We keep losing conveyor and mixer jobs because we have no compact right-angle gear motor: motor and gearbox in one unit, on feet, with a solid output shaft square to the motor. I'd like you to design one; it'll be size 47 in our list. Customers want 170 Nm continuously at 30 to 40 rpm from a 0.75 kW motor, because their supplies and switchgear are sized for that. Starts and short jams reach 350 Nm, and a chain can pull 4,500 N sideways at the middle of the shaft end, in any direction. It runs two shifts a day in dusty halls up to 40 °C and gets hosed down, so IP55. Supply is three-phase 50 Hz, 230 or 400 V; the panel has the overload relay.

It has to drop into existing machines. The shaft end is 30 k6 by 60 mm with an 8 x 7 key and an M10 hole in its end, axis 112 mm above the base. The base plate carries on under the motor and takes four M10 bolts, 110 mm apart along the shaft and 100 mm along the motor. Some machines hold it by its end to an upright plate instead, on 110 x 125 mm. Keep it within 560 mm long, 240 wide and 210 high, and under 35 kg so two people can lift it. Fitters want to look at the gears and change the motor on site. No fingers in the motor's moving parts.

We expect 3,000 a year and it should cost us no more than about €350 to make. We machine, cut and harden gears, do sheet metal, welding and motor winding, and buy castings, forgings, mouldings, extrusions, pressings and catalogue parts. Two limits: we can't grind or lap teeth after hardening, and our die caster pours only A380.

The designer's answer:

**What the shaft end asks for**

- 170 Nm at about 36 rpm is 640 W, so a 750 W motor leaves 15% for all losses.
- 4,500 N at the middle of the shaft end acts 60 mm outside the nearer bearing's centre. With bearings 90 mm apart, that bearing carries 4,500 × 150/90 = 7,500 N.
- An upward pull of 4,500 N loads the nearer pair of foot bolts with 4,500 × 160/110 = 6,500 N.
- The program's load cases are set a little higher, at 400 Nm and 5,000 N.

**Turning the corner without wasting the motor**

1. *Helical and bevel gears, not a worm.* A worm pair near 40:1 is typically about 70% efficient: 525 W, or 140 Nm at 36 rpm. Helical and bevel gears should reach about 95%.

2. *Three stages.* The ratios are 72/21, 31/12 and 53/12, together 39.1. A motor at 1,400 rpm gives 35.8 rpm, and 5.1 Nm × 39.1 × 0.95 = 190 Nm. Two stages would need 8.9:1 from the bevel pair. Even at module 1 with a 12-tooth pinion, that wheel has a radius of 53 mm, while the output shaft's collar leaves 42 mm. The 31-tooth wheel clears the collar by 3 mm.

3. *The helical stage comes first, and lifts the motor.* The cross shaft lies below the output, 50.6 mm above the base. A motor on that level, 146 mm across its cowl, would reach 22 mm below the base. The first gear pair raises the motor axis by 49.5 mm, which leaves 27 mm under the cowl.

**Getting large wheels into a stiff box**

4. *One-piece iron housing with a rear cover.* A housing split through its shafts opens wider, but adds a machined joint and dowels and must be bored as a pair. Here the 110.8 mm output wheel enters edgewise through a 55 x 140 mm opening. Sand-cast grey iron keeps tooling cheap at 3,000 a year, and the mass limit allows it. Rails beside the cover take the upright mounting; the tallest plug stays 1 mm behind their faces.

5. *Shafts and hubs.* The C45 output shaft runs in two 6208 ball bearings. At 350 Nm with the side load, the relief groove at the 30 mm shoulder (29.6 mm) sees 53 MPa bending and 69 MPa torsion, about 130 MPa combined; normalised C45 yields at about 305. The bending reverses each turn: with a notch factor of 2.5 it counts as 130 MPa, against an endurance of about 230. Cross shaft and bevel pinion run in taper roller bearings, which take tooth thrust both ways. Shims set the bevel mesh and the end play. Wheels are keyed and pressed on, with a slip-fit pilot so that each finds its key before the seat grips.

6. *Teeth are 16MnCr5, case-hardened, with flanks left as hardened.* We cannot finish them afterwards, so flank stress decides the lasting rating.

**A motor that fits over the base plate**

7. *Our own motor, flanged directly on.* A standard 0.75 kW motor with a 200 mm flange would clear the base plate by only 0.1 mm from this axis, 100.1 mm up. Ours has a 130 mm flange and carries the first pinion on its shaft. A 96 mm spigot with 0.02 mm play sets the mesh.

8. *Die-cast aluminium frame.* An extrusion would give the fins, but not the terminal pad at one end. Four tie rods clamp the frame between two iron end shields. The air gap is 0.25 mm, so each shield's spigot and bearing seat are turned in one chucking.

9. *Cage in 99.7% aluminium.* Our die caster pours only A380. With that in the slots, we would expect about 1,250 rpm, 250 below the field's 1,500, and an overheating motor. 99.7% aluminium conducts about 2.5 times as well, so at 5.1 Nm the lag falls to 250/2.5 = 100 rpm, and the rotor's heat from about 133 W to 53 W. The stamped cores therefore go to a rotor caster.

10. *Six terminals on a 14 mm square pitch.* Three links make delta for 230 V; two of the same links make star for 400 V.

**Keeping oil in and water out**

11. The still oil level is at the cover's lower plug, 82.5 mm up. The motor and output seals' lowest lips lie near 92 mm, so they meet only splash. Oil that passes the motor seal is flung off and drains below the shield. Both motor bearings are sealed.

**Making it**

- Housing, cover, end shields: sand-cast iron. Draft, and stock on machined faces; the housing's bores are cut in line.
- Helical wheels and pinion: turned, hobbed, broached, carburised, bores ground.
- Bevel pair: turned, spiral cut, carburised, seats ground.
- Spacers and end washer: parted from tube or bar, ends ground.
- Shafts: turned, keyways milled, seats ground; the cross shaft is also hobbed and carburised. Relief grooves at the shoulders let the wheel run out.
- Frame, terminal box, lid: die-cast A380, with draft.
- Cage: 99.7% aluminium, die-cast into the rotor core by a rotor caster.
- Stator and rotor cores: stamped 0.5 mm electrical steel.
- Winding: machine-wound copper, inserted and varnished.
- Cowl: drawn from 1.2 mm steel; the grille is punched last.
- Fan: moulded PP. Terminal board: compression-moulded bakelite.
- Gaskets, links, slot liners and wedges: cut from sheet and strip.
- Bought: bearings, seals, caps, circlips, keys, shims, plugs, breather, gland, tie rods and fasteners.

**Putting it together**

1. Fit the bevel pinion's bore circlip, support ring and shim from the cover side. Put the tail bearing and first wheel in through the motor opening. Press the bevel pinion in from the cover side, backing the wheel's hub through the 20 mm notch, and tighten its end screw.
2. Lay the bevel wheel and output wheel inside. Press the cross shaft through the bevel wheel, and fit both its bearings while both bores are open. Shim, check the mesh, and cap.
3. Press the output shaft through its wheel; fit spacer, bearings, shims, circlips, seal and cap, then the cover.
4. Build the motor from the drive shield: bearing, rotor, flinger, seal, pinion, stator, rear shield, tie rods, fan, cowl, terminal box.
5. Slide the motor on, turning it as the helical teeth engage, and fit four M8 screws. Fill with about 0.7 litre and run.

**Check against the brief**

Four changes named below are not in the model: a cage of higher resistance, hardened seal tracks, a dust lip on the output seal, and a window in an upright plate.

- 170 Nm continuous from 0.75 kW: to be tested. The gearing gives 190 Nm at 1,400 rpm, which the cage allows by the sum above; how warm the motor runs has yet to be measured. The rotor caster must be found before production.
- 30 to 40 rpm: 35.8 rpm as designed; to be tested.
- 350 Nm peaks: missed at standstill, by the sum below; jams to be tested. The output shaft is sound, but estimated flank stress is 1,370 MPa against about 1,300 for unfinished flanks, so this is no lasting load. At 190 Nm it is about 1,010 MPa. A hard jam could reach the motor's estimated pull-out torque, 14 Nm, or 520 Nm at the output; the relay can cut that short but not prevent it. Flank life under 350 Nm starts, and teeth and keys at 520 Nm, must be worked out before release. A start at 350 Nm asks 350/(39.1 × 0.95) = 9.4 Nm of the motor at standstill. The 99.7% cage lowers that torque: with a lag of 100 rpm at 5.1 Nm, pull-out comes at a slip of about 0.35, which leaves roughly 2 × 14/(1/0.35 + 0.35) = 8.7 Nm at standstill, or 325 Nm at the output. The heaviest starts would therefore stall. Slimmer cage bars or end rings, with a fifth more resistance, should give about 10 Nm, or 370 Nm at the output, though at 5.1 Nm the lag grows to 120 rpm and the rotor's heat to 64 W; they must be drawn, then tried on the first motors.
- 4,500 N side load: shaft met, at about 130 MPa against 305, and in fatigue by the sum above; bearing life to be worked out with the tooth forces added to the 7,500 N, and tested.
- Two shifts, 40 °C, IP55: to be tested. The seal tracks are ground but unhardened C45; with dust at the lip they need about 55 HRC, so they must be induction-hardened. The output seal must gain a dust lip.
- 230 or 400 V: met by the links.
- Shaft end, axis height and both bolt patterns: met in their nominal sizes; the 30 mm end must be held to k6 in production.
- 560 x 240 x 210 mm: met, at 500 x 208 x 185 mm.
- 35 kg: estimated 31 kg, to be weighed.
- Gears visible, motor changeable: met on the feet, but oil must be drained first because both openings reach below its level. Looking at the gears is missed on an upright plate, which hides the cover. To see the gears there, either the plate needs a window that lets the cover out, with its stiffness worked out anew, or the unit must be unbolted: which does the buyer prefer?
- Fingers: met at the grille, whose 8 mm holes stop the 12 mm test finger; the corner gaps between fins and cowl are to be tested with a finger probe.
- €350: not costed; parts and hours must be priced before release. Sand castings, unfinished flanks, one link for both voltages and catalogue bearings serve it.

design.py (build123d, millimetres) builds the pieces and their assembly, and ends with product, the parts list, where each made piece names the folder of its shop programs. Its other words: bodies: what moves as one, the first standing still; joins: how the copies of a body hold; joints: a tree, each at 0 in the pose drawn; after: joints that move first; flexible: thin and springy; couples: gears, screws, belts and cables; order: each copy with the way it comes from, and how far; show: about six seconds of the product at work; stands: false if it is held, hung or bolted down; mounted: what a wall, door or bench holds; yearly: how many are made in a year; spec: the ratings, loads, sizes and flows of such a product; lead: screwed in along its way; harnesses: wires and cables with their ends, holds and runs, cut to length; fills: oil, gas, sand, potting or vacuum in a vessel, not drawn. Part 1 of 2:

FILE: design.py
"""Helical-bevel gear motor, size 47, foot mounted: 0.75 kW, 1400 rpm, ratio 39.1.

The output shaft lies along X and the motor along Y. Round pieces are built about their own Z,
with their keyway toward +X.
"""
from math import acos, asin, atan, cos, degrees, hypot, isclose, pi, radians, sin, tan

from build123d import *


MIN_Z = (Align.CENTER, Align.CENTER, Align.MIN)
MAX_Z = (Align.CENTER, Align.CENTER, Align.MAX)
# Fits, on a diameter: play of a spigot or pilot; grip of a bearing (k6), a small hub, the output wheel, the stator, rubber
SLIP, SNUG, TIGHT, HEAVY, SHRUNK, SQUEEZE = 0.04, 0.01, 0.04, 0.06, 0.1, 0.5
PINION_GRIP, FIRST_GRIP, FAN_GRIP, FLANGE_PLAY = 0.02, 0.03, 0.2, 0.02
TRACK = 0.1  # a seal's track lies so far under the seat of the bearing that passes over it
EDGE, RAMP, CENTRE_HOLE = 0.5, 1, 3  # chamfer on turned edges; slope from a pilot up to its seat; depth of a centre hole
RELIEF, CORNER = 1, 0.8  # relief grooves DIN 509 E 1 x 0.2: radius; height over the seat, which a hub's chamfer clears
LEAD_IN, LIP_LEAD = (0.7, 1.2), 20  # a bore's chamfer: wide, long; angle of the cone that opens a seal's lip

# Gears: normal module, teeth, profile shift, helix (right hand +), face width
MOTOR_PINION = dict(module=1, teeth=21, shift=0.5, helix=20, width=18)
FIRST_WHEEL = dict(module=1, teeth=72, shift=-0.5, helix=-20, width=12)
CROSS_PINION = dict(module=2, teeth=12, shift=0.3, helix=-11, width=42)
OUTPUT_WHEEL = dict(module=2, teeth=53, shift=-0.3, helix=11, width=35)
PRESSURE_ANGLE, BACKLASH = 20, 0.08  # backlash: taken off each tooth
BEVEL_MODULE, BEVEL_PINION_TEETH, BEVEL_WHEEL_TEETH = 2.5, 12, 31
BEVEL_FACE, BEVEL_SPIRAL, BEVEL_SHIFT = 14, 30, 0.3
BEVEL_ADDENDUM, BEVEL_DEDENDUM = 0.85, 1.05  # in modules
CONE_LENGTH = BEVEL_MODULE * hypot(BEVEL_PINION_TEETH, BEVEL_WHEEL_TEETH) / 2


def pitch_radius(gear):
    return gear["module"] * gear["teeth"] / cos(radians(gear["helix"])) / 2


def tip_radius(gear):
    return pitch_radius(gear) + gear["module"] * (1 + gear["shift"])


# The four axes
SHAFT_HEIGHT, CROSS_ANGLE = 112, 22  # the cross shaft lies this far behind plumb below the output
OUTPUT_CENTRES = pitch_radius(CROSS_PINION) + pitch_radius(OUTPUT_WHEEL)
CROSS_Y = OUTPUT_CENTRES * sin(radians(CROSS_ANGLE))
CROSS_Z = SHAFT_HEIGHT - OUTPUT_CENTRES * cos(radians(CROSS_ANGLE))
MOTOR_Z = CROSS_Z + pitch_radius(MOTOR_PINION) + pitch_radius(FIRST_WHEEL)

# Bought parts. Bearings: bore, outside, width; taper rollers also cone and cup width
B6208, B6204, B6203 = (40, 80, 18), (20, 47, 14), (17, 40, 12)
B30302, B30304, B30204 = (15, 42, 14.25, 13, 11), (20, 52, 16.25, 15, 13), (20, 47, 15.25, 14, 12)
# Circlips, DIN 471 and 472: seat, groove, thickness, radial width
CLIP12, CLIP15, CLIP20 = (12, 11.5, 1, 1.7), (15, 14.3, 1, 2.2), (20, 19, 1.2, 2.6)
CLIP42, CLIP47, CLIP80 = (42, 44.5, 1.75, 4.1), (47, 49.5, 1.75, 4.4), (80, 83.5, 2.5, 7)
GROOVE_PLAY, END_PLAY = 0.1, 0.1  # of a clip in its groove; behind a clip that has no shim
# Keys, DIN 6885 A: width, height, length, depth in the shaft, depth in the hub
KEY4, KEY5, LONG_KEY5 = (4, 4, 14, 2.5, 1.8), (5, 5, 14, 3, 2.3), (5, 5, 16, 3, 2.3)
KEY6, KEY8, KEY12 = (6, 6, 18, 3.5, 2.8), (8, 7, 50, 4, 3.3), (12, 8, 28, 5, 3.3)
SHIM, SUPPORT = 0.5, 2.5  # shims are picked to set the bevel mesh and the end play; all drawn alike
OUTPUT_SEAL, MOTOR_SEAL, REAR_SEAL, SMALL_CAP = (40, 80, 10), (17, 35, 7), (17, 28, 6), 7
OUTPUT_CONE, MOTOR_CONE = 36.8, 14.9  # where the shafts' cones for the lips begin, DIN 3760
GASKET_SHEET, GASKET, FIBRE = 1, 0.8, 0.5  # rubber as cut and as squeezed; the gear unit's fibre gaskets
LOCK4, LOCK5, LOCK6 = (4.1, 7.6, 0.9), (5.1, 9.2, 1.2), (6.1, 11.8, 1.6)  # spring washers, DIN 127 B, pressed flat
SERRATED = (4.3, 8, 0.5)  # DIN 6798 A, pressed flat: it bites through the paint and carries the earth

# Tapped holes: core, its depth, thread, its depth
COVER_TAP, FLANGE_TAP, PLUG_TAP, END_TAP = (5, 15, 6, 12.5), (6.8, 14.5, 8, 12.5), (9, 30, 10, 10), (8.5, 28, 10, 22)
ROD_TAP, SHORT_TAP, LONG_TAP = (4.2, 11, 5, 9), (3.3, 10, 4, 8.5), (3.3, 12, 4, 10)
CLEARANCE = {3: 3.4, 4: 4.5, 5: 5.5, 6: 6.6, 8: 9}

# Housing
FOOT_X, FOOT_Y, FOOT_HOLE, FOOT_TOP, POCKET_TOP = 55, (-24, 76), 11, 19, 61
RAIL_Y, RAIL_Z, RAIL_INSIDE, RAIL_BACK = -71, (38, 163), 43, -52
HALF_WIDTH, WAIST_X, WALL_X, POCKET_X, ROOM_X = 66, 60, 54, 41, 35
TOP, BELLY, FLOOR = 181, 2, 8
BOSS_X, BOSS_D, BOSS_LIP, CAP_X, CAP_BOSS_D, CAP_MOUTH = 68, 97, 88, 61, 53, 43.6
COVER_Y, OPENING, OPENING_Z = -60, (55, 140), 92
WHEEL_WAY = (-29, 46, 152)  # the opening's side is milled clear of the output wheel: to x, from z, to z
FLANGE_Y, FLANGE_D, FLANGE_SPIGOT, FLANGE_CIRCLE = 142, 130, 96, 112
ACCESS = 20  # a notch in the motor opening lets a ram and a socket onto the bevel pinion's axis
NOTCH = (18, 2.5, 4)  # for a lever, to part the motor: half its length, its depth, its width
EYE_AT, EYE_D, WEB_X = (84, 169), 11, 4.5
PLUGS = [(56, -43, 78), (57, 1, 22), (54, 45, 166), (53, 117, 18)]  # seats on the shaft's side, M10x1; the highest fills, the lowest drains
BREATHER_AT = (50, *PLUGS[2][1:])  # on the far side
PLUG_SEAT = 16  # also the cover screws' seats, with room for a socket
STOCK = 2  # on cast faces that are machined

# Inspection cover
COVER, COVER_Z, COVER_RIM, COVER_THICK = (82, 157), 90.5, 4.5, 8
COVER_SCREWS = [(x, (k - 1.5) * 44.5) for x in (-35, 35) for k in range(4)]
COVER_PLUGS, COVER_PLUG_SEAT = [(-17.5, 31), (17.5, -8)], 6.5

# Output shaft and cross shaft, along X but for the shaft end
OUTPUT_END, OUTPUT_TIP = (30, 60), 135
END_CONE = 10  # depth of the centre in the shaft end, DIN 332 D
OUTPUT_BEARING_X, OUTPUT_SEAT, OUTPUT_COLLAR, STAGE_X = 36, 42, 48, -10
OUTPUT_SPACER = (40.2, 50, OUTPUT_BEARING_X + STAGE_X - OUTPUT_WHEEL["width"] / 2)
OUTPUT_CLIP_X = OUTPUT_BEARING_X + B6208[2] + SHIM
CROSS_BEARING_X, BEVEL_SEAT, BEVEL_HUB_X, CROSS_COLLAR = 34.5, 20, 13, 20.5
CROSS_PINION_X = BEVEL_HUB_X - CROSS_PINION["width"] / 2
CROSS_CLIP_X = CROSS_BEARING_X + B30302[2] + SHIM + SUPPORT

# Bevel pinion shaft, along Y
HEAD_BACK = 42.5  # from the cones' apex
HEAD_BEARING_Y = CROSS_Y + HEAD_BACK
HEAD_SEAT = B30304[2] + SHIM + SUPPORT  # the shim behind the head cup sets the pinion's depth in mesh
FIRST_STAGE_Y, FIRST_HUB, TAIL_SEAT = 113, (28, 20), 15
FIRST_WHEEL_Y = FIRST_STAGE_Y - FIRST_WHEEL["width"] / 2
END_WASHER, END_WASHER_Y = (CLEARANCE[6], 24, 3), FIRST_WHEEL_Y + FIRST_HUB[1]
TAIL_END_Y, TAIL_CONE = END_WASHER_Y - EDGE, 6.5  # the shaft ends within the hub, so that its end screw clamps wheel, cones and spacer
CUP_CLIP_Y = FIRST_WHEEL_Y - B30204[2] - CLIP47[2]
PINION_SPACER = (20.6, 25, FIRST_WHEEL_Y - B30204[3] - SHIM - HEAD_BEARING_Y - B30304[3])

# Motor, along Y
SHIELD_Y = FLANGE_Y + FIBRE
NOSE, NOSE_LEAD, DRAIN = 5.5, (1, 1.7), 4  # the spigot into the gear unit, and its chamfer; the flinger's drain
FRAME_Y, FRAME_LENGTH, FRAME_D, FRAME_BORE = 204, 148, 114, 106
REAR_Y = FRAME_Y + FRAME_LENGTH
FINS, FIN_PITCH, FIN_TIP, FIN_REACH, FIN_CORNER, DIE_DRAFT = 11, 7, 1.6, 69, 70.5, 1.5
ROD_RADIUS, ROD_LENGTH, ROD_GRIP, EAR_RADIUS, EAR_WIDTH, EAR_THICK = 63, 175, 7.5, 70, 14, 11
SHIELD_FLANGE, SPIGOT_LENGTH, NECK_D, RIB_ANGLE = 9, 4, 72, 22.5
FRONT_BEARING_Y, REAR_BEARING_Y, WAVE_GAP = 154, 343, 2
CORE_Y, CORE_LENGTH, STATOR_BORE, AIR_GAP, ROTOR_SEAT, ROTOR_COLLAR = 219, 112, 62, 0.25, 24, 26
SLOTS, SLOT_FOOT, SLOT_TOP, SLOT_ROUND, SLOT_MOUTH, LINER, CUFF = 24, 32.4, 41.2, 3.4, 2.2, 0.25, 3
WEDGE, WEDGE_LAP, STATOR_PIN, PIN_ANGLE = 0.2, 3, (4, 8), 225
WINDING_END, END_RING = (66, 89, 21), (32, 60, 7)  # inside, outside, length
BARS, BAR_CENTRES, ROTOR_TOOTH, SKEW = 18, (21.2, 27.8), 5.3, 360 / SLOTS
FAN_Y, FAN_D, FAN_HUB, FAN_HEIGHT, FAN_BLADES = 376, 124, 18, 42, 9
COWL_Y, COWL_LENGTH, COWL_FLATS, COWL_SHEET = 353, 76, 146, 1.2  # the sheet is stiff enough to be tumbled
COWL_SCREW_Y = 367  # set back behind the tie rods' threads
GRILLE_HOLE, GRILLE_PITCH, GRILLE_RADIUS = 8, 10, 45

# Terminal box: its X runs along the motor, its Z away from it
BOX_Y, BOX, BOX_HEIGHT, BOX_WALL, BOX_FLOOR = 322, (64, 60), 31, 2.5, 3
PAD, PAD_WALL, PAD_BOSS = (58, 8 * FIN_PITCH + FIN_TIP), 4, 5
BOX_SCREW_U = 24
BOX_SCREWS = [(u, v) for u in (-BOX_SCREW_U, BOX_SCREW_U) for v in (-5, 15)]
LID_SCREWS, LID_HEIGHT, LID_SEAT = [(u, v) for u in (-26, 26) for v in (-24, 24)], 6, 2
LID_HOLLOW = [(BOX[0] - 8, BOX[1] - 25), (BOX[0] - 25, BOX[1] - 8)]
ENTRY_HEIGHT, ENTRY_BOSS, ENTRY_THREADS = 19, 2.5, (16, 12)
BOARD, BOARD_AT, STUD_PITCH, BOARD_TOP, BARRIER = (39, 26, 12), (0, 3), 14, 3, (1.5, 3)  # set away from the gland, for the supply's cores
STUDS = [(u * STUD_PITCH, v * STUD_PITCH) for v in (-0.5, 0.5) for u in (-1, 0, 1)]
BOARD_SCREWS, BOARD_SCREW_SEAT = [(-STUD_PITCH / 2, 0), (STUD_PITCH / 2, 0)], 3
WINDOWS = [(-22, -11), (16.5, 24.5)]  # for the leads, across the floor
EARTH_AT, EARTH_HEIGHT, LINK, LUG = (-24.5, -15.5), 12, (8, 0.8), 0.8
# Hexagons: across flats, head height, nut height
HEXAGON = {4: (7, 2.8, 3.2), 5: (8, 3.5, 4.7), 6: (10, 4, 5.2), 8: (13, 5.3, 6.8)}
THIN_NUT = 2.2


def polar(radius, angle):
    return radius * cos(angle), radius * sin(angle)


def outline(points, radius=0):
    """A closed outline with rounded corners."""
    with BuildSketch(mode=Mode.PRIVATE) as sketch:
        Polygon(*points, align=None)
        if radius:
            fillet(sketch.vertices(), radius)
    face = sketch.sketch.face()
    return face if face.normal_at().Z > 0 else -face


def turned(profile, radius=0):
    """The solid of a closed profile of (radius, z) about Z."""
    with BuildPart(mode=Mode.PRIVATE) as part:
        with BuildSketch(Plane.XZ) as sketch:
            Polygon(*profile, align=None)
            if radius:
                fillet(sketch.vertices().filter_by(lambda v: v.X > 0), radius)
        revolve(axis=Axis.Z)
    return part.part


def stepped(start, steps):
    """A shaft's outside as (radius, z), from steps of (diameter, z at which it ends); a seal's track adds the diameter at which its cone begins."""
    def corner(d, beside, cone):
        """Where a step meets its neighbour, as (radius, distance into the step)."""
        r = d / 2
        if beside < d - 1:
            return [(cone[0] / 2, 0), (r, (r - cone[0] / 2) / tan(radians(LIP_LEAD)))] if cone else [(r - EDGE, 0), (r, EDGE)]
        if beside > d + 2 * (CORNER + EDGE):
            return [(r + CORNER, 0), (r, CORNER)]
        return [(r, RAMP if d < beside < d + 1 else 0)]

    points, sizes = [], [0, *(step[0] for step in steps), 0]
    for (d, end, *cone), before, after in zip(steps, sizes, sizes[2:]):
        points += [(r, start + z) for r, z in corner(d, before, cone)] + [(r, end - z) for r, z in corner(d, after, cone)[::-1]]
        start = end
    return list(dict.fromkeys(points))


def reliefs(profile):
    """The centres of the relief grooves at the foot of a shaft's shoulders."""
    feet = [(a, b) for a, b in zip(profile, profile[1:]) if isclose(abs(a[0] - b[0]), CORNER) and isclose(b[1] - a[1], CORNER)]
    return [(a[0], a[1] + RELIEF) if a[0] > b[0] else (b[0], b[1] - RELIEF) for a, b in feet]


def shaft(profile):
    """A shaft with its relief grooves, and a 60 degree centre hole in each end."""
    start, end, r = profile[0][1], profile[-1][1], CENTRE_HOLE * tan(radians(30))
    with BuildPart(mode=Mode.PRIVATE) as part:
        with BuildSketch(Plane.XZ):
            add(outline([(0, start + CENTRE_HOLE), (r, start), *profile, (r, end), (0, end - CENTRE_HOLE)]))
            with Locations(*reliefs(profile)):
                Circle(RELIEF, mode=Mode.SUBTRACT)
        revolve(axis=Axis.Z)
    return part.part


def ring(inside, outside, length):
    return turned([(inside / 2, 0), (outside / 2, 0), (outside / 2, length), (inside / 2, length)])


def on_shaft(d, z, key):
    """Where a key lies in its shaft: the middle of its underside."""
    return Plane((d / 2 - key[3], 0, z), x_dir=(0, 0, 1), z_dir=(1, 0, 0)).location


def hub_keyway(bore, key):
    return Pos(0, -key[0] / 2, -50) * Solid.make_box(bore / 2 + key[4], key[0], 100)


def groove(clip, z, toward):
    """The groove of a circlip that begins at z; the clip bears on the wall that lies toward +1 or -1."""
    start = z - GROOVE_PLAY * (toward > 0)
    inside, outside = (clip[1], clip[0] + 2) if clip[1] < clip[0] else (clip[0] - 2, clip[1])
    return Pos(0, 0, start) * ring(inside, outside, clip[2] + GROOVE_PLAY)


def drilled(core, depth, thread, thread_depth):
    """What a 140 degree drill, and a tap after it, take out below z = 0."""
    return turned([(0, 0), (thread / 2, 0), (thread / 2, -thread_depth), (core / 2, -thread_depth), (core / 2, -depth), (0, -depth - core / 2 * tan(radians(20)))])


def tapped_centre(hole, cone):
    """A tapped hole in a shaft's end, DIN 332 D, below z = 0."""
    return [drilled(*hole), turned([(0, 0), (cone * tan(radians(30)), 0), (0, -cone)])]


def lead_in(d, chamfer=LEAD_IN):
    """What a chamfer takes from the mouth of a bore that lies below z = 0."""
    wide, long = chamfer
    return turned([(0, 0), (d / 2 + wide, 0), (d / 2 - wide, -2 * long), (0, -2 * long)])


# Teeth

def helical_teeth(gear):
    """An involute helical gear about z = 0, where a tooth points along +X."""
    module, teeth, helix = gear["module"], gear["teeth"], radians(gear["helix"])
    pitch, tip = pitch_radius(gear), tip_radius(gear)
    root, pressure = tip - 2.25 * module, atan(tan(radians(PRESSURE_ANGLE)) / cos(helix))
    base = pitch * cos(pressure)
    at_pitch = (pi / 2 + 2 * gear["shift"] * tan(radians(PRESSURE_ANGLE))) / teeth - BACKLASH / 2 / pitch

    def half_tooth(r):
        roll = acos(min(base / r, 1))
        return at_pitch + tan(pressure) - pressure - tan(roll) + roll

    low = root + 0.3 * module
    flank = [(root, half_tooth(low) + 0.22 * module / root)] + [(r, half_tooth(r)) for r in (low + (tip - low) * k / 4 for k in range(5))]
    twist = gear["width"] * tan(helix) / pitch
    with BuildLine(mode=Mode.PRIVATE) as tooth:
        rising = Spline([polar(r, -a) for r, a in flank])
        falling = Spline([polar(r, a) for r, a in flank])
        ThreePointArc(rising @ 1, (tip, 0), falling @ 1)
        Line(falling @ 0, polar(root, 2 * pi / teeth - flank[0][1]))
    edges = [edge.rotate(Axis.Z, 360 * k / teeth - degrees(twist) / 2) for k in range(teeth) for edge in tooth.edges()]
    face = Pos(0, 0, -gear["width"] / 2) * Face(Wire(edges))
    return Solid.extrude_linear_with_rotation(face, (0, 0, -gear["width"] / 2), (0, 0, gear["width"]), degrees(twist))


def tip_chamfers(gear):
    """What the chamfers take from both ends of a pinion's teeth."""
    tip, half = tip_radius(gear), gear["width"] / 2
    return [turned([(tip - 2 * EDGE, way * (half + EDGE)), (tip + EDGE, way * (half + EDGE)), (tip + EDGE, way * (half - 2 * EDGE))]) for way in (-1, 1)]


def bevel_cones(teeth):
    """Half angles of the pitch, tip and root cones, which share their apex."""
    pitch = asin(BEVEL_MODULE * teeth / 2 / CONE_LENGTH)
    shift = BEVEL_SHIFT if teeth == BEVEL_PINION_TEETH else -BEVEL_SHIFT
    module = BEVEL_MODULE / CONE_LENGTH
    return pitch, pitch + (BEVEL_ADDENDUM + shift) * module, pitch - (BEVEL_DEDENDUM - shift) * module


def on_cone(length, angle):
    return length * sin(angle), length * cos(angle)


def bevel_gap(teeth):
    """One gap of a spiral bevel gear with spherical involute flanks, along +X at mid face; the apex is the origin."""
    pitch, tip, root = bevel_cones(teeth)
    hand = 1 if teeth == BEVEL_PINION_TEETH else -1
    pressure = atan(tan(radians(PRESSURE_ANGLE)) / cos(radians(BEVEL_SPIRAL)))
    base = asin(sin(pitch) * cos(pressure))

    def involute(angle):
        angle = max(angle, base)
        return acos(cos(angle) / cos(base)) / sin(base) - acos(tan(base) / tan(angle))

    at_pitch = (pi / 2 - 2 * hand * BEVEL_SHIFT * tan(pressure) + 1.5 * BACKLASH / BEVEL_MODULE) / teeth
    angles = [root + (tip - root) * k / 4.8 for k in range(6)]
    flank = [Vector(*polar(sin(a), at_pitch + involute(a) - involute(pitch)), cos(a)) for a in angles]
    along = Vector(sin(pitch), 0, cos(pitch))
    sections = []
    for step in range(-12, 13, 6):
        length = CONE_LENGTH - BEVEL_FACE / 2 + step
        spiral = hand * tan(radians(BEVEL_SPIRAL)) * step / (CONE_LENGTH - BEVEL_FACE / 2) / sin(pitch)
        left = [p * (length / p.dot(along)) for p in flank]
        right = [Vector(p.X, -p.Y, p.Z) for p in left]
        clear = along * length + Vector(cos(pitch), 0, -sin(pitch)) * length * (tip - pitch + 0.02)
        edges = [Edge.make_spline(left), Edge.make_three_point_arc(left[-1], clear, right[-1]), Edge.make_spline(right[::-1]), Edge.make_line(right[0], left[0])]
        sections.append(Wire(edges).rotate(Axis.Z, degrees(spiral)))
    return Solid.make_loft(sections)


def bevel_blank(teeth):
    """Corners of the toothed rim as (radius, z): root and tip at the toe, tip and root at the heel."""
    _, tip, root = bevel_cones(teeth)
    toe = CONE_LENGTH - BEVEL_FACE
    return on_cone(toe, root - 0.03), on_cone(toe, tip), on_cone(CONE_LENGTH, tip), on_cone(CONE_LENGTH, root - 0.03)


# Gear unit

def drawn(points, start, end, radius=3, taper=1):
    """A side outline of (y, z), drawn along X with the foundry's draft."""
    with BuildPart(mode=Mode.PRIVATE) as part:
        with BuildSketch(Plane.YZ.offset(start)):
            add(outline(points, radius))
        extrude(amount=end - start, taper=taper)
    return part.part


def box_outline(y0, y1, z0, z1):
    return [(y0, z0), (y1, z0), (y1, z1), (y0, z1)]


def along_x(y, z, x=0):
    return Plane((x, y, z), x_dir=(0, 0, 1), z_dir=(1, 0, 0)).location


def along_y(z, y=0):
    return Plane((0, y, z), x_dir=(0, 0, 1), z_dir=(0, 1, 0)).location


def housing_outside():
    """The housing as the pattern forms it, parted at x = 0, with stock on its pads."""
    with BuildPart(mode=Mode.PRIVATE) as case:
        with BuildSketch(Plane.XZ.offset(70)):  # barrelled side wall
            with BuildLine():
                Polyline((43, TOP + 1), (0, TOP + 1), (0, 0), (WALL_X, 0), (WALL_X, 112))
                TangentArc((WALL_X, 112), (43, TOP + 1), tangent=(0, 1))
            make_face()
        extrude(amount=-220)
        side = [(COVER_Y, 12), (RAIL_BACK, BELLY), (FLANGE_Y - 1, BELLY), (FLANGE_Y - 1, 90), (100, 100), (78, 148), (52, TOP - 1), (COVER_Y, TOP - 1)]
        add(drawn(side, 0, WAIST_X), mode=Mode.INTERSECT)
    with BuildPart(mode=Mode.PRIVATE) as half:
        with BuildSketch(Plane.XZ.offset(-50)):  # faceted neck
            with BuildLine():
                Polyline((56, 118), (46, 145.5), (14, 157), (0, 158), (0, 62), (48, 62))
                ThreePointArc((48, 62), (59, MOTOR_Z), (56, 118))
            make_face()
        extrude(amount=-85)
        add(case.part)
        with BuildSketch(Plane.XY.offset(TOP - 2.5)) as eaves:  # hipped roof
            add(outline(box_outline(0, 43.5, RAIL_BACK, 52)))
        with BuildSketch(Plane.XY.offset(TOP + 2.5)) as crown:
            add(outline(box_outline(0, 6, -29, 48)))
        loft()
        add(drawn(box_outline(10, 37, 174, TOP + 3.5), 0, 26, 1))  # nameplate pad
        for pocket in (box_outline(-50, -8, 10, POCKET_TOP), box_outline(58, 96, 10, POCKET_TOP), box_outline(-58, -21, 149, 190)):  # room for the bolts
            add(drawn(pocket, POCKET_X, HALF_WIDTH, 7, -3), mode=Mode.SUBTRACT)
        pad = RAIL_Y - STOCK - 1
        add(drawn([(RAIL_Y + 1, 19), (-57, 2), (97, 2), (97, FOOT_TOP - 1), (RAIL_BACK - 1, FOOT_TOP - 1), (RAIL_BACK - 1, TOP - 1), (RAIL_Y + 1, TOP - 1)], 0, WAIST_X, 2))
        add(drawn(box_outline(pad, RAIL_BACK, 147, TOP + 0.5), 0, HALF_WIDTH, 2.5))
        add(drawn([(pad, 20), (-57, -3), (-4, -3), (-9, FOOT_TOP), (-49, FOOT_TOP), (-49, 60), (pad, 60)], 0, HALF_WIDTH, 2.5))
        add(drawn(box_outline(55, 99, -3, FOOT_TOP), 0, HALF_WIDTH, 2.5))
        add(drawn([(44, 152), (137, 152), (137, 163), (112, 163), (92, TOP), (44, TOP)], 0, WEB_X, 4, 3))  # lifting web
        add(drawn(box_outline(108, 136, 152, 162), 0, 13, 3, 3))
        with Locations(along_x(0, SHAFT_HEIGHT)):
            add(turned([(0, 40), (BOSS_D / 2 + 0.5, 40), (BOSS_D / 2 - 0.5, 62), (BOSS_D / 2 - 2, 63.5), (BOSS_LIP / 2 + 1, 64), (BOSS_LIP / 2, BOSS_X + STOCK), (0, BOSS_X + STOCK)]))
        with Locations(along_x(CROSS_Y, CROSS_Z, 40)):
            Cone(CAP_BOSS_D / 2 + 1, CAP_BOSS_D / 2, CAP_X - 40, align=MIN_Z)
        for x, y, z in PLUGS:
            with Locations(along_x(y, z, 38)):
                Cone(PLUG_SEAT / 2 + 0.5, PLUG_SEAT / 2 - 0.5, x + STOCK - 38, align=MIN_Z)
    with BuildPart(mode=Mode.PRIVATE) as body:
        add(half.part)
        mirror(about=Plane.YZ)
        with Locations(along_y(MOTOR_Z, FLANGE_Y)):
            add(turned([(0, -17), (56, -15), (60, -11), (FLANGE_D / 2, -10), (FLANGE_D / 2, STOCK), (0, STOCK + 3)]))
    return body.part


def housing_room():
    """What the core leaves free: gear room, cover recess and the rough bores."""
    with BuildPart(mode=Mode.PRIVATE) as room:
        with BuildSketch(Plane.YZ):
            add(outline([(-41, FLOOR), (106, FLOOR), (106, 110), (70, 146), (49, 172), (-41, 172)], 6))
        extrude(amount=ROOM_X, both=True)
        fillet(room.edges().filter_by(Axis.X, reverse=True), 3)
        with Locations(along_y(MOTOR_Z, 58)):
            add(turned([(0, -6), (38, -6), (46, 6), (50, 36), (50, 58), (FLANGE_SPIGOT / 2 - STOCK, 64), (FLANGE_SPIGOT / 2 - STOCK, 95), (0, 95)]))
        with BuildSketch(Plane.XZ.offset(-HEAD_BEARING_Y - 2)):  # the bevel pinion's bearing block, with oil ways under it
            with Locations((0, CROSS_Z)):
                Circle(32)
                Rectangle(120, 26)
                Rectangle(12, 50, align=(Align.CENTER, Align.MAX))
        extrude(amount=HEAD_BEARING_Y + 2 - 107, mode=Mode.SUBTRACT)
        for width, start, end in ((84, 104, 122), (62, 122, 133)):  # the first wheel's chamber
            with BuildSketch(Plane.XZ.offset(-start)):
                add(outline(box_outline(-width / 2, width / 2, FLOOR, MOTOR_Z), 8))
            extrude(amount=start - end)
        with Locations(along_y(CROSS_Z, 60)):
            Cylinder(B30204[1] / 2 - STOCK, 50, align=MIN_Z)
        with BuildSketch(Plane.XZ.offset(35)):
            with Locations((0, OPENING_Z)):
                RectangleRounded(*OPENING, 6)
        extrude(amount=35)
        with Locations((0, COVER_Y - STOCK, TOP / 2)):
            Box(2 * (RAIL_INSIDE - STOCK), 14, TOP + 14, align=(Align.CENTER, Align.MAX, Align.CENTER))
        for y, z, bore in ((0, SHAFT_HEIGHT, B6208[1]), (CROSS_Y, CROSS_Z, B30302[1])):
            with Locations(along_x(y, z)):
                Cylinder(bore / 2 - STOCK, 2 * BOSS_X + 10)
    return room.part


def flange_screws():
    return [polar(FLANGE_CIRCLE / 2, radians(45 + 90 * k)) for k in range(4)]


def make_housing():
    with BuildPart() as housing:
        add(housing_outside())
        add(housing_room(), mode=Mode.SUBTRACT)
        with Locations((0, RAIL_Y, 0)):  # feet, rails and motor face
            Box(200, FLANGE_Y - RAIL_Y, 200, align=(Align.CENTER, Align.MIN, Align.MIN), mode=Mode.INTERSECT)
        with Locations((0, COVER_Y, TOP / 2)):
            Box(2 * RAIL_INSIDE, 20, 200, align=(Align.CENTER, Align.MAX, Align.CENTER), mode=Mode.SUBTRACT)
        with Locations(*[(x, y, 0) for x in (-FOOT_X, FOOT_X) for y in FOOT_Y]):
            Cylinder(FOOT_HOLE / 2, FOOT_TOP + 2, align=MIN_Z, mode=Mode.SUBTRACT)
        with Locations(*[Pos(x, 0, 0) * along_y(z, RAIL_Y) for x in (-FOOT_X, FOOT_X) for z in RAIL_Z]):
            Cylinder(FOOT_HOLE / 2, 24, align=MIN_Z, mode=Mode.SUBTRACT)
        with Locations(Plane.XZ.offset(-COVER_Y)), Locations(*[(x, COVER_Z + z) for x, z in COVER_SCREWS]):
            add(drilled(*COVER_TAP), mode=Mode.SUBTRACT)
        with BuildSketch(Plane.XZ.offset(-COVER_Y)):
            x, low, high = WHEEL_WAY
            with Locations((x + 10, (low + high) / 2)):
                SlotCenterToCenter(high - low, 20, rotation=90)
        extrude(amount=-22, mode=Mode.SUBTRACT)
        for side in (Location(), Rot(0, 180, 0)):  # bearing bores, alike on both sides
            with Locations(along_x(0, SHAFT_HEIGHT) * side):
                add([ring(0, B6208[1], 80), groove(CLIP80, OUTPUT_CLIP_X, 1)], mode=Mode.SUBTRACT)
                with Locations((0, 0, BOSS_X)):
                    add([ring(0, BOSS_D, 5), lead_in(B6208[1])], mode=Mode.SUBTRACT)
            with Locations(along_x(CROSS_Y, CROSS_Z) * side):
                add([ring(0, B30302[1], 70), groove(CLIP42, CROSS_CLIP_X, 1)], mode=Mode.SUBTRACT)
                with Locations((0, 0, CAP_X - EDGE)):
                    add([ring(0, CAP_MOUTH, 10), lead_in(B30302[1])], mode=Mode.SUBTRACT)
        with Locations(along_y(CROSS_Z)):
            add([Pos(0, 0, HEAD_BEARING_Y) * ring(0, B30304[1], HEAD_SEAT), Pos(0, 0, 60) * ring(0, B30204[1], 48), groove(CLIP47, CUP_CLIP_Y, -1)], mode=Mode.SUBTRACT)
        with BuildSketch(Plane.XZ.offset(-FLANGE_Y)):
            SlotCenterPoint((0, CROSS_Z + ACCESS), (0, CROSS_Z), ACCESS)
        extrude(amount=12, mode=Mode.SUBTRACT)
        with Locations(along_y(MOTOR_Z, FLANGE_Y)):
            Cylinder(FLANGE_SPIGOT / 2, NOSE + EDGE, align=MAX_Z, mode=Mode.SUBTRACT)
            with Locations(*flange_screws()):
                add(drilled(*FLANGE_TAP), mode=Mode.SUBTRACT)
            with Locations((0, FLANGE_D / 2), (0, -FLANGE_D / 2)):
                Box(2 * NOTCH[0], 2 * NOTCH[1], NOTCH[2], align=MAX_Z, mode=Mode.SUBTRACT)
        for place in plug_places():
            with Locations(place):
                add([ring(0, PLUG_SEAT, 12), drilled(*PLUG_TAP)], mode=Mode.SUBTRACT)
        with Locations(along_x(*EYE_AT)):
            Cylinder(EYE_D / 2, 12, mode=Mode.SUBTRACT)
    return housing.part


def plug_places():
    """The plugs' seats, and last the breather's."""
    x, y, z = BREATHER_AT
    return [along_x(y, z, x) for x, y, z in PLUGS] + [along_x(y, z, -x) * Rot(0, 180, 0)]


def cover_casting():
    with BuildPart(mode=Mode.PRIVATE) as cover:
        with BuildSketch():
            RectangleRounded(*COVER, 5)
        extrude(amount=COVER_RIM + 1, taper=3)
        with BuildSketch(Plane.XY.offset(COVER_RIM + 1)):  # raised panel, bevelled at top and bottom
            RectangleRounded(COVER[0] - 2, COVER[1] - 10, 3)
        with BuildSketch(Plane.XY.offset(COVER_THICK)):
            RectangleRounded(COVER[0] - 4, COVER[1] - 28, 3)
        loft()
        for x in (-23, 23):  # two low swellings
            with BuildSketch(Plane.XY.offset(COVER_THICK)):
                with Locations((x, -43)):
                    RectangleRounded(8, 28, 1)
            with BuildSketch(Plane.XY.offset(COVER_THICK + 1.2)):
                with Locations((x, -43)):
                    RectangleRounded(7, 8, 1)
            loft()
    return cover.part


def make_cover():
    with BuildPart() as cover:
        add(cover_casting())
        for places, seat, hole in ((COVER_SCREWS, COVER_RIM, CLEARANCE[6]), (COVER_PLUGS, COVER_PLUG_SEAT, PLUG_TAP[2])):
            with Locations(*places):
                add([Pos(0, 0, seat) * ring(0, PLUG_SEAT, 6), ring(0, hole, seat)], mode=Mode.SUBTRACT)
    return cover.part


def make_cover_gasket():
    with BuildPart() as gasket:
        with BuildSketch():
            RectangleRounded(COVER[0] + 1, COVER[1], 5)
            with Locations((0, OPENING_Z - COVER_Z)):
                RectangleRounded(*OPENING, 6, mode=Mode.SUBTRACT)
            with Locations(*COVER_SCREWS):
                Circle(3.2, mode=Mode.SUBTRACT)
        extrude(amount=FIBRE)
    return gasket.part


def make_flange_gasket():
    with BuildPart() as gasket:
        with BuildSketch():
            Circle(FLANGE_D / 2)
            Circle(FLANGE_SPIGOT / 2 + 0.2, mode=Mode.SUBTRACT)
            SlotCenterPoint((CROSS_Z - MOTOR_Z + ACCESS, 0), (CROSS_Z - MOTOR_Z, 0), ACCESS, mode=Mode.SUBTRACT)
            with Locations(*flange_screws()):
                Circle(4.2, mode=Mode.SUBTRACT)
        extrude(amount=FIBRE)
    return gasket.part


def pilot_end(seat, toward):
    """A hub comes on from the side toward, over a slip-fit pilot; its seat begins to grip here, once the key's flanks have entered."""
    _, z, key = seat
    return z + toward * ((key[2] - key[0]) / 2 - RAMP)


OUTPUT_KEYS = [(OUTPUT_SEAT, STAGE_X - 2, KEY12), (OUTPUT_END[0], OUTPUT_TIP - OUTPUT_END[1] / 2, KEY8)]
OUTPUT_KEYWAYS = [(d, z, (key[0] - TIGHT, key[1], key[2] - TIGHT, *key[3:])) for d, z, key in OUTPUT_KEYS]  # P9: the keys are tight
OUTPUT_PROFILE = stepped(-OUTPUT_BEARING_X - B6208[2], [
    (B6208[0] + SNUG, STAGE_X - OUTPUT_WHEEL["width"] / 2 + EDGE), (OUTPUT_SEAT - SLIP, pilot_end(OUTPUT_KEYS[0], -1)), (OUTPUT_SEAT + HEAVY, STAGE_X + OUTPUT_WHEEL["width"] / 2),
    (OUTPUT_COLLAR, OUTPUT_BEARING_X), (B6208[0] + SNUG, OUTPUT_CLIP_X), (OUTPUT_SEAL[0] - TRACK, OUTPUT_TIP - OUTPUT_END[1], OUTPUT_CONE), (OUTPUT_END[0], OUTPUT_TIP)])
CROSS_END = CROSS_BEARING_X + B30302[3]
CROSS_KEY = (BEVEL_SEAT, BEVEL_HUB_X + 11, KEY6)
CROSS_PROFILE = stepped(-CROSS_END, [
    (B30302[0] + SNUG, -CROSS_BEARING_X), (CROSS_COLLAR, BEVEL_HUB_X - CROSS_PINION["width"]), (2 * tip_radius(CROSS_PINION), BEVEL_HUB_X),
    (BEVEL_SEAT + TIGHT, pilot_end(CROSS_KEY, 1)), (BEVEL_SEAT - SLIP, CROSS_BEARING_X - EDGE), (B30302[0] + SNUG, CROSS_END)])
TAIL_KEY = (TAIL_SEAT, FIRST_WHEEL_Y + FIRST_HUB[1] / 2 - CROSS_Y, LONG_KEY5)
PINION_Y = FIRST_STAGE_Y - MOTOR_PINION["width"] / 2
MOTOR_KEYS = [(CLIP12[0], FIRST_STAGE_Y, KEY4), (CLIP15[0], FAN_Y + FAN_HUB / 2, KEY5)]
MOTOR_PROFILE = stepped(PINION_Y - 4, [
    (CLIP12[0] - SLIP, pilot_end(MOTOR_KEYS[0], -1)), (CLIP12[0] + PINION_GRIP, PINION_Y + MOTOR_PINION["width"]), (MOTOR_SEAL[0], FRONT_BEARING_Y - 3, MOTOR_CONE),
    (B6204[0] + SNUG, FRONT_BEARING_Y + B6204[2]), (ROTOR_COLLAR, CORE_Y), (ROTOR_SEAT + TIGHT, CORE_Y + CORE_LENGTH), (22, REAR_BEARING_Y),
    (B6203[0] + SNUG, REAR_BEARING_Y + B6203[2]), (REAR_SEAL[0] - TRACK, FAN_Y - 4, CLIP15[0]), (CLIP15[0], FAN_Y + FAN_HUB + 4)])
MOTOR_GROOVES = [(CLIP12, PINION_Y - END_PLAY - CLIP12[2], -1), (CLIP20, FRONT_BEARING_Y - END_PLAY - CLIP20[2], -1), (CLIP15, FAN_Y - CLIP15[2], -1), (CLIP15, FAN_Y + FAN_HUB + 2 * END_PLAY, 1)]


def make_output_shaft():
    with BuildPart() as part:
        add(shaft(OUTPUT_PROFILE))
        add([on_shaft(*seat) * make_key(seat[2]) for seat in OUTPUT_KEYWAYS], mode=Mode.SUBTRACT)
        with Locations((0, 0, OUTPUT_TIP)):
            add(tapped_centre(END_TAP, END_CONE), mode=Mode.SUBTRACT)
    return part.part


def keyed_bore(bore, key, start, end):
    """A hub's bore with its two chamfers, and its keyway."""
    r = bore / 2
    return [turned([(0, start), (r + CORNER, start), (r, start + CORNER), (r, end - CORNER), (r + CORNER, end), (0, end)]), hub_keyway(bore, key)]


def make_output_wheel():
    half = OUTPUT_WHEEL["width"] / 2
    with BuildPart() as part:
        add(helical_teeth(OUTPUT_WHEEL))
        add(keyed_bore(OUTPUT_SEAT, KEY12, -half, half), mode=Mode.SUBTRACT)
    return part.part


def make_first_wheel():
    start = -FIRST_WHEEL["width"] / 2
    with BuildPart() as part:
        add(helical_teeth(FIRST_WHEEL))
        Cylinder(FIRST_HUB[0] / 2, start + FIRST_HUB[1], align=MIN_Z)
        add(keyed_bore(TAIL_SEAT, LONG_KEY5, start, start + FIRST_HUB[1]), mode=Mode.SUBTRACT)
    return part.part


def make_motor_pinion():
    half = MOTOR_PINION["width"] / 2
    with BuildPart() as part:
        add(helical_teeth(MOTOR_PINION))
        add(tip_chamfers(MOTOR_PINION) + keyed_bore(CLIP12[0], KEY4, -half, half), mode=Mode.SUBTRACT)
    return part.part


def make_cross_shaft():
    run = CROSS_PINION["width"] + 2 * EDGE
    with BuildPart() as part:
        add(shaft(CROSS_PROFILE))
        with Locations((0, 0, CROSS_PINION_X)):
            add(Pos(0, 0, -run / 2) * ring(CROSS_COLLAR, B30302[1], run), mode=Mode.SUBTRACT)
            add(helical_teeth(CROSS_PINION))
            add(tip_chamfers(CROSS_PINION), mode=Mode.SUBTRACT)
        add(on_shaft(*CROSS_KEY) * make_key(KEY6), mode=Mode.SUBTRACT)
    return part.part


def bevel_wheel_profile():
    toe_root, toe, heel, heel_root = bevel_blank(BEVEL_WHEEL_TEETH)
    return [(0, BEVEL_HUB_X), (toe_root[0] - 2, BEVEL_HUB_X), toe, heel, (heel[0], 24), (21, 26), (17.5, 29), (17.5, CROSS_BEARING_X - 3), (12.5, CROSS_BEARING_X), (0, CROSS_BEARING_X)]


def make_bevel_wheel():
    with BuildPart() as part:
        add(turned(bevel_wheel_profile()))
        with PolarLocations(0, BEVEL_WHEEL_TEETH):
            add(bevel_gap(BEVEL_WHEEL_TEETH), mode=Mode.SUBTRACT)
        add(keyed_bore(BEVEL_SEAT, KEY6, BEVEL_HUB_X, CROSS_BEARING_X), mode=Mode.SUBTRACT)
    return part.part


def bevel_pinion_profile():
    _, toe, heel, _ = bevel_blank(BEVEL_PINION_TEETH)
    steps = [(2 * heel[0], HEAD_BACK), (B30304[0] + SNUG, FIRST_WHEEL_Y - EDGE - CROSS_Y), (TAIL_SEAT + FIRST_GRIP, pilot_end(TAIL_KEY, 1)), (TAIL_SEAT - SLIP, TAIL_END_Y - CROSS_Y)]
    return [toe, heel, *stepped(heel[1], steps)[2:]]


def make_bevel_pinion():
    with BuildPart() as part:
        add(shaft(bevel_pinion_profile()))
        with PolarLocations(0, BEVEL_PINION_TEETH):
            add(bevel_gap(BEVEL_PINION_TEETH), mode=Mode.SUBTRACT)
        add(on_shaft(*TAIL_KEY) * make_key(LONG_KEY5), mode=Mode.SUBTRACT)
        with Locations((0, 0, TAIL_END_Y - CROSS_Y)):
            add(tapped_centre(COVER_TAP, TAIL_CONE), mode=Mode.SUBTRACT)
    return part.part


def make_output_spacer():
    return ring(*OUTPUT_SPACER)


def make_pinion_spacer():
    return ring(*PINION_SPACER)


def make_end_washer():
    return ring(*END_WASHER)


# Motor

def ears(start, end, radius, taper=0):
    """Four lugs on the diagonals, for the tie rods."""
    with BuildPart(mode=Mode.PRIVATE) as part:
        with BuildSketch(Plane.XY.offset(start)):
            with PolarLocations((radius + 50) / 2, 4, 45):
                RectangleRounded(radius - 50, EAR_WIDTH, 3)
        extrude(amount=end - start, taper=taper)
    return part.part


def rod_places():
    return [polar(ROD_RADIUS, radians(45 + 90 * k)) for k in range(4)]


SHIELD_LENGTH = FRAME_Y - SHIELD_Y
FRONT_SEAT = FRONT_BEARING_Y - SHIELD_Y
FRONT_CLIP = FRONT_SEAT + B6204[2] + END_PLAY
# The drive shield's outside between its two flanges, and its inside, as (radius, z from the gear unit's face)
DRIVE_NECK = [(FLANGE_D / 2, SHIELD_FLANGE), (NECK_D / 2 + 4, SHIELD_FLANGE), (NECK_D / 2, SHIELD_FLANGE + 4), (NECK_D / 2, 34), (NECK_D / 2 + 5, 40),
              (49, 43), (51, 45), (51.5, 50), (FRAME_D / 2 - 2, 51), (FRAME_D / 2, 53)]
DRIVE_HOLLOW = [(28, FRONT_SEAT + 20), (29.5, 39), (37, 46), (44, 49), (47.5, 54), (48, SHIELD_LENGTH + SPIGOT_LENGTH)]


def drive_shield_casting(stock):
    """The drive shield with so much stock on its turned faces."""
    spigot, front = FRAME_BORE / 2 - SLIP / 2 + stock, (FLANGE_SPIGOT - FLANGE_PLAY) / 2 + stock
    bore = [(MOTOR_SEAL[1] / 2 - stock, -NOSE - stock), (MOTOR_SEAL[1] / 2 - stock, FRONT_SEAT + stock),
            (B6204[1] / 2 - stock, FRONT_SEAT + stock), (B6204[1] / 2 - stock, DRIVE_HOLLOW[0][1])]
    with BuildPart(mode=Mode.PRIVATE) as shield:
        add(turned([(front, -NOSE - stock), (front, -stock), (FLANGE_D / 2 - 0.2 - stock / 30, -stock), *DRIVE_NECK, (FRAME_D / 2, SHIELD_LENGTH + stock), (spigot, SHIELD_LENGTH + stock),
                    (spigot, SHIELD_LENGTH + SPIGOT_LENGTH + stock), (DRIVE_HOLLOW[-1][0], SHIELD_LENGTH + SPIGOT_LENGTH + stock), *DRIVE_HOLLOW[-2::-1], *bore[::-1]]))
        add(ears(SHIELD_LENGTH - EAR_THICK, SHIELD_LENGTH + stock, EAR_RADIUS))
        for k in range(4):
            with BuildSketch(Plane.XZ.rotated((0, 0, RIB_ANGLE + 90 * k))):
                add(outline([(NECK_D / 2 - 2, 5), (62, 5), (62, 12), (54, 53), (50, 53), (NECK_D / 2 - 2, 36)]))
            extrude(amount=2.5, both=True)
    return shield.part


def nose_chamfer():
    """The lead-in of the spigot that centres the motor, as (radius, z)."""
    r = (FLANGE_SPIGOT - FLANGE_PLAY) / 2
    return [(r - NOSE_LEAD[0], -NOSE), (r, NOSE_LEAD[1] - NOSE)]


def make_drive_shield():
    with BuildPart() as shield:
        add(drive_shield_casting(0))
        add([groove(CLIP47, FRONT_CLIP, 1), turned([*nose_chamfer(), (FLANGE_D / 2, -NOSE)])], mode=Mode.SUBTRACT)
        add([Pos(0, 0, DRIVE_HOLLOW[0][1]) * lead_in(B6204[1]), Pos(0, 0, -NOSE) * Rot(180, 0, 0) * lead_in(MOTOR_SEAL[1])], mode=Mode.SUBTRACT)
        with Locations(Pos(0, 0, SHIELD_FLANGE / 2) * Rot(0, -90, 0)):  # oil that passes the seal is flung off and runs out below
            Cylinder(DRAIN / 2, FLANGE_D, align=MIN_Z, mode=Mode.SUBTRACT)
        with Locations(*flange_screws()):
            Cylinder(CLEARANCE[8] / 2, SHIELD_FLANGE, align=MIN_Z, mode=Mode.SUBTRACT)
        with Locations((0, 0, SHIELD_LENGTH)), Locations(*rod_places()):
            Cylinder(CLEARANCE[5] / 2, EAR_THICK, align=MAX_Z, mode=Mode.SUBTRACT)
    return shield.part


def box_place(height):
    """The terminal box's coordinates in the frame's, so far from the motor's axis."""
    return Plane((0, height, BOX_Y - FRAME_Y), x_dir=(0, 0, 1), z_dir=(0, 1, 0))


def pad_opening():
    """The way for the leads: the pad's inside, less its screw bosses."""
    with BuildSketch(mode=Mode.PRIVATE) as opening:
        RectangleRounded(PAD[0] - 2 * PAD_WALL, PAD[1] - 2 * PAD_WALL, 3)
        with Locations(*BOX_SCREWS):
            Circle(PAD_BOSS, mode=Mode.SUBTRACT)
    return opening.sketch


def frame_casting(stock):
    """The frame without its bore, with so much stock on each end."""
    root = FIN_TIP / 2 + (FIN_REACH - 42) * tan(radians(DIE_DRAFT))
    fin = outline([(42, -root), (FIN_REACH, -FIN_TIP / 2), (FIN_REACH, FIN_TIP / 2), (42, root)])
    with BuildPart(mode=Mode.PRIVATE) as frame:
        with BuildSketch(Plane.XY.offset(-stock)):
            Circle(FRAME_D / 2)
            with PolarLocations(0, 4), GridLocations(0, FIN_PITCH, 1, FINS):
                add(fin)
            Rectangle(2 * FIN_CORNER, 2 * FIN_CORNER, rotation=45, mode=Mode.INTERSECT)
        extrude(amount=FRAME_LENGTH + 2 * stock)
        with BuildSketch(box_place(FIN_REACH)):
            Rectangle(*PAD)
        extrude(amount=-24, taper=-DIE_DRAFT)
        with BuildSketch(box_place(FIN_REACH)):
            add(pad_opening())
        extrude(amount=-28, taper=DIE_DRAFT, mode=Mode.SUBTRACT)
    return frame.part


def pin_place(z):
    """The inner end of the pin that keeps the stator from turning when the frame is hot."""
    return Rot(0, 0, PIN_ANGLE) * Pos(FRAME_D / 2 - STATOR_PIN[1], 0, z + CORE_LENGTH / 2) * Rot(0, 90, 0)


def make_frame():
    with BuildPart() as frame:
        add(frame_casting(0))
        Hole(FRAME_BORE / 2)
        Cone(FRAME_BORE / 2 + EDGE, FRAME_BORE / 2, 2, align=MIN_Z, mode=Mode.SUBTRACT)  # lead-in for the stator
        with Locations(box_place(FIN_REACH)), Locations(*BOX_SCREWS):
            add(drilled(*LONG_TAP), mode=Mode.SUBTRACT)
        add(pin_place(CORE_Y - FRAME_Y) * ring(0, *STATOR_PIN), mode=Mode.SUBTRACT)
    return frame.part


def slot_section(inset, start=SLOT_FOOT):
    """A stator slot along +X, or what lies so far within it: round at the top, between teeth of even width."""
    lean, radius = pi / SLOTS, SLOT_ROUND - inset
    x, y = SLOT_TOP - radius * sin(lean), radius * cos(lean)
    foot = y - (x - start) * tan(lean)
    with BuildSketch(mode=Mode.PRIVATE) as slot:
        with BuildLine():
            Polyline((x, y), (start, foot), (start, -foot), (x, -y))
            ThreePointArc((x, -y), (SLOT_TOP + radius, 0), (x, y))
        make_face()
    return slot.sketch


def make_slot_liner():
    with BuildPart() as liner:
        with BuildSketch(Plane.XY.offset(-CUFF)):
            add(slot_section(0))
            add(slot_section(LINER), mode=Mode.SUBTRACT)
        extrude(amount=CORE_LENGTH + 2 * CUFF)
    return liner.part


def wedge_section(inset):
    """The liner's inside with the wedge's folds at its foot, or what lies so far within it."""
    with BuildSketch(mode=Mode.PRIVATE) as section:
        add(slot_section(LINER + inset, SLOT_FOOT + inset))
        fillet(section.vertices().group_by(Axis.X)[0], 2 * WEDGE - inset)
    return section.sketch


def make_slot_wedge():
    """A U of film that shuts the slot's mouth and laps the liner's legs."""
    with BuildPart() as wedge:
        with BuildSketch(Plane.XY.offset(-CUFF)):
            add(wedge_section(0))
            add(wedge_section(WEDGE), mode=Mode.SUBTRACT)
            Rectangle(2 * (SLOT_FOOT + WEDGE_LAP), 2 * SLOT_ROUND, mode=Mode.INTERSECT)
        extrude(amount=CORE_LENGTH + 2 * CUFF)
    return wedge.part


def make_stator_core():
    with BuildPart() as core:
        with BuildSketch():
            Circle((FRAME_BORE + SHRUNK) / 2)
            Circle(STATOR_BORE / 2, mode=Mode.SUBTRACT)
            with PolarLocations(0, SLOTS):
                add(slot_section(0), mode=Mode.SUBTRACT)
            with PolarLocations(STATOR_BORE / 2, SLOTS):
                Rectangle(4, SLOT_MOUTH, mode=Mode.SUBTRACT)
        extrude(amount=CORE_LENGTH)
        add(pin_place(0) * Pos(0, 0, -1) * ring(0, *STATOR_PIN), mode=Mode.SUBTRACT)
    return core.part


def make_winding():
    inside, outside, length = WINDING_END
    with BuildPart() as winding:
        with BuildSketch(Plane.XY.offset(-8)):
            with PolarLocations(0, SLOTS):
                add(slot_section(LINER, SLOT_FOOT + WEDGE_LAP) + wedge_section(WEDGE))
        extrude(amount=CORE_LENGTH + 16)
        for z in (-length, CORE_LENGTH + CUFF):
            add(turned(box_outline(inside / 2, outside / 2, z, z + length - CUFF), 3))
    return winding.part


def rotor_bars():
    """What fills the rotor's closed slots, between teeth of even width, skewed by one stator slot."""
    lean = pi / BARS
    (low, small), (high, large) = [(c, c * sin(lean) - ROTOR_TOOTH / 2) for c in BAR_CENTRES]
    foot, head = [(c - r * sin(lean), r * cos(lean)) for c, r in ((low, small), (high, large))]
    with BuildSketch(mode=Mode.PRIVATE) as slot:
        with BuildLine():
            for (x, y), end in ((foot, low - small), (head, high + large)):
                ThreePointArc((x, y), (end, 0), (x, -y))
            for side in (-1, 1):
                Line((foot[0], side * foot[1]), (head[0], side * head[1]))
        make_face()
    bar = Solid.make_loft([Pos(0, 0, CORE_LENGTH * k / 2) * Rot(0, 0, SKEW * k / 2) * slot.wire() for k in range(3)])
    return [Rot(0, 0, 360 * k / BARS) * bar for k in range(BARS)]


def make_rotor_core():
    with BuildPart() as core:
        add(ring(ROTOR_SEAT, STATOR_BORE - 2 * AIR_GAP, CORE_LENGTH))
        add(rotor_bars(), mode=Mode.SUBTRACT)
    return core.part


def end_rings():
    inside, outside, length = END_RING
    return [turned([(inside / 2, z), (outside / 2, z), (outside / 2 - 0.5, z + way * length), (inside / 2 + 0.5, z + way * length)]) for z, way in ((0, -1), (CORE_LENGTH, 1))]


def make_cage():
    with BuildPart() as cage:
        add(rotor_bars() + end_rings())
    return cage.part


def make_motor_shaft():
    with BuildPart() as part:
        add(shaft(MOTOR_PROFILE))
        add([on_shaft(*seat) * make_key(seat[2]) for seat in MOTOR_KEYS], mode=Mode.SUBTRACT)
        add([groove(*place) for place in MOTOR_GROOVES], mode=Mode.SUBTRACT)
    return part.part


REAR_SEAT = REAR_BEARING_Y + B6203[2] + WAVE_GAP - REAR_Y
REAR_HUB, LUG_LENGTH = REAR_BEARING_Y - REAR_Y - 1, COWL_SCREW_Y + 6 - REAR_Y


def cowl_screw_places(radius):
    """On the diagonals, pointing outward, at z = 0."""
    return [Rot(0, 0, 45 + 90 * k) * Pos(radius, 0, 0) * Rot(0, 90, 0) for k in range(4)]

def rear_shield_casting(stock):
    """The rear shield with so much stock on its turned faces; the boss on its back is for the chuck."""
    hub, spigot, seat, back = REAR_HUB, FRAME_BORE / 2 - SLIP / 2, B6203[1] / 2, REAR_SEAT + REAR_SEAL[2]
    with BuildPart(mode=Mode.PRIVATE) as shield:
        add(turned([(0, back), (21, back), (22, LUG_LENGTH), (29, LUG_LENGTH), (29.5, back + 2), (32, back), (50, back), (FRAME_D / 2 - 0.2, REAR_SEAT + 2), (FRAME_D / 2, REAR_SEAT),
                    (FRAME_D / 2 - (REAR_SEAT + stock) / 40, -stock), (spigot + 1.1 * stock, -stock), (spigot + stock, -SPIGOT_LENGTH), (47.5, -SPIGOT_LENGTH), (47, 2), (44, REAR_SEAT), (30, REAR_SEAT), (27, 2), (26, hub),
                    (seat - stock, hub), (seat - 1.3 * stock, REAR_SEAT - stock), (0, REAR_SEAT - stock)]))
        add([ears(REAR_SEAT, end, COWL_FLATS / 2 + 1.5, 1.5) for end in (-stock, LUG_LENGTH)])
    return shield.part


def make_rear_shield():
    with BuildPart() as shield:
        add(rear_shield_casting(0))
        add([ring(COWL_FLATS - 2 * COWL_SHEET, 160, LUG_LENGTH), ring(0, REAR_SEAL[1], 20)], mode=Mode.SUBTRACT)
        add([Pos(0, 0, REAR_SEAT + REAR_SEAL[2]) * lead_in(REAR_SEAL[1]), Pos(0, 0, REAR_HUB) * Rot(180, 0, 0) * lead_in(B6203[1])], mode=Mode.SUBTRACT)
        with Locations(*rod_places()):
            add(Rot(180, 0, 0) * drilled(*ROD_TAP), mode=Mode.SUBTRACT)
        with Locations((0, 0, COWL_SCREW_Y - REAR_Y)), Locations(*cowl_screw_places(COWL_FLATS / 2 - COWL_SHEET)):
            add(drilled(*SHORT_TAP), mode=Mode.SUBTRACT)
    return shield.part


def fan_moulding():
    with BuildPart(mode=Mode.PRIVATE) as blade:
        with BuildSketch(Plane.XY.offset(2.5)):
            Rectangle(FAN_D / 2 - 20, 2.6)
        extrude(amount=FAN_HEIGHT - 2.5, taper=0.75)
    with BuildPart(mode=Mode.PRIVATE) as fan:
        add(turned([(7, 0), (FAN_D / 2, 0), (FAN_D / 2 - 0.1, 2.5), (12.3, 2.5), (12, FAN_HUB), (7.2, FAN_HUB)]))
        with BuildSketch():  # the hub's wall goes round the keyway
            with Locations((11, 0)):
                RectangleRounded(7, 13, 3)
        extrude(amount=FAN_HUB, taper=1)
        with PolarLocations(FAN_D / 4 + 9, FAN_BLADES):
            add(blade.part)
        with BuildSketch():  # the keyway grips its key
            Rectangle(CLIP15[0] / 2 + KEY5[4], KEY5[0] - FAN_GRIP, align=(Align.MIN, Align.CENTER))
        extrude(amount=FAN_HUB, taper=-0.6, mode=Mode.SUBTRACT)
    return fan.part


def make_fan():
    with BuildPart() as fan:
        add(fan_moulding())
        Hole((CLIP15[0] - FAN_GRIP) / 2)
    return fan.part
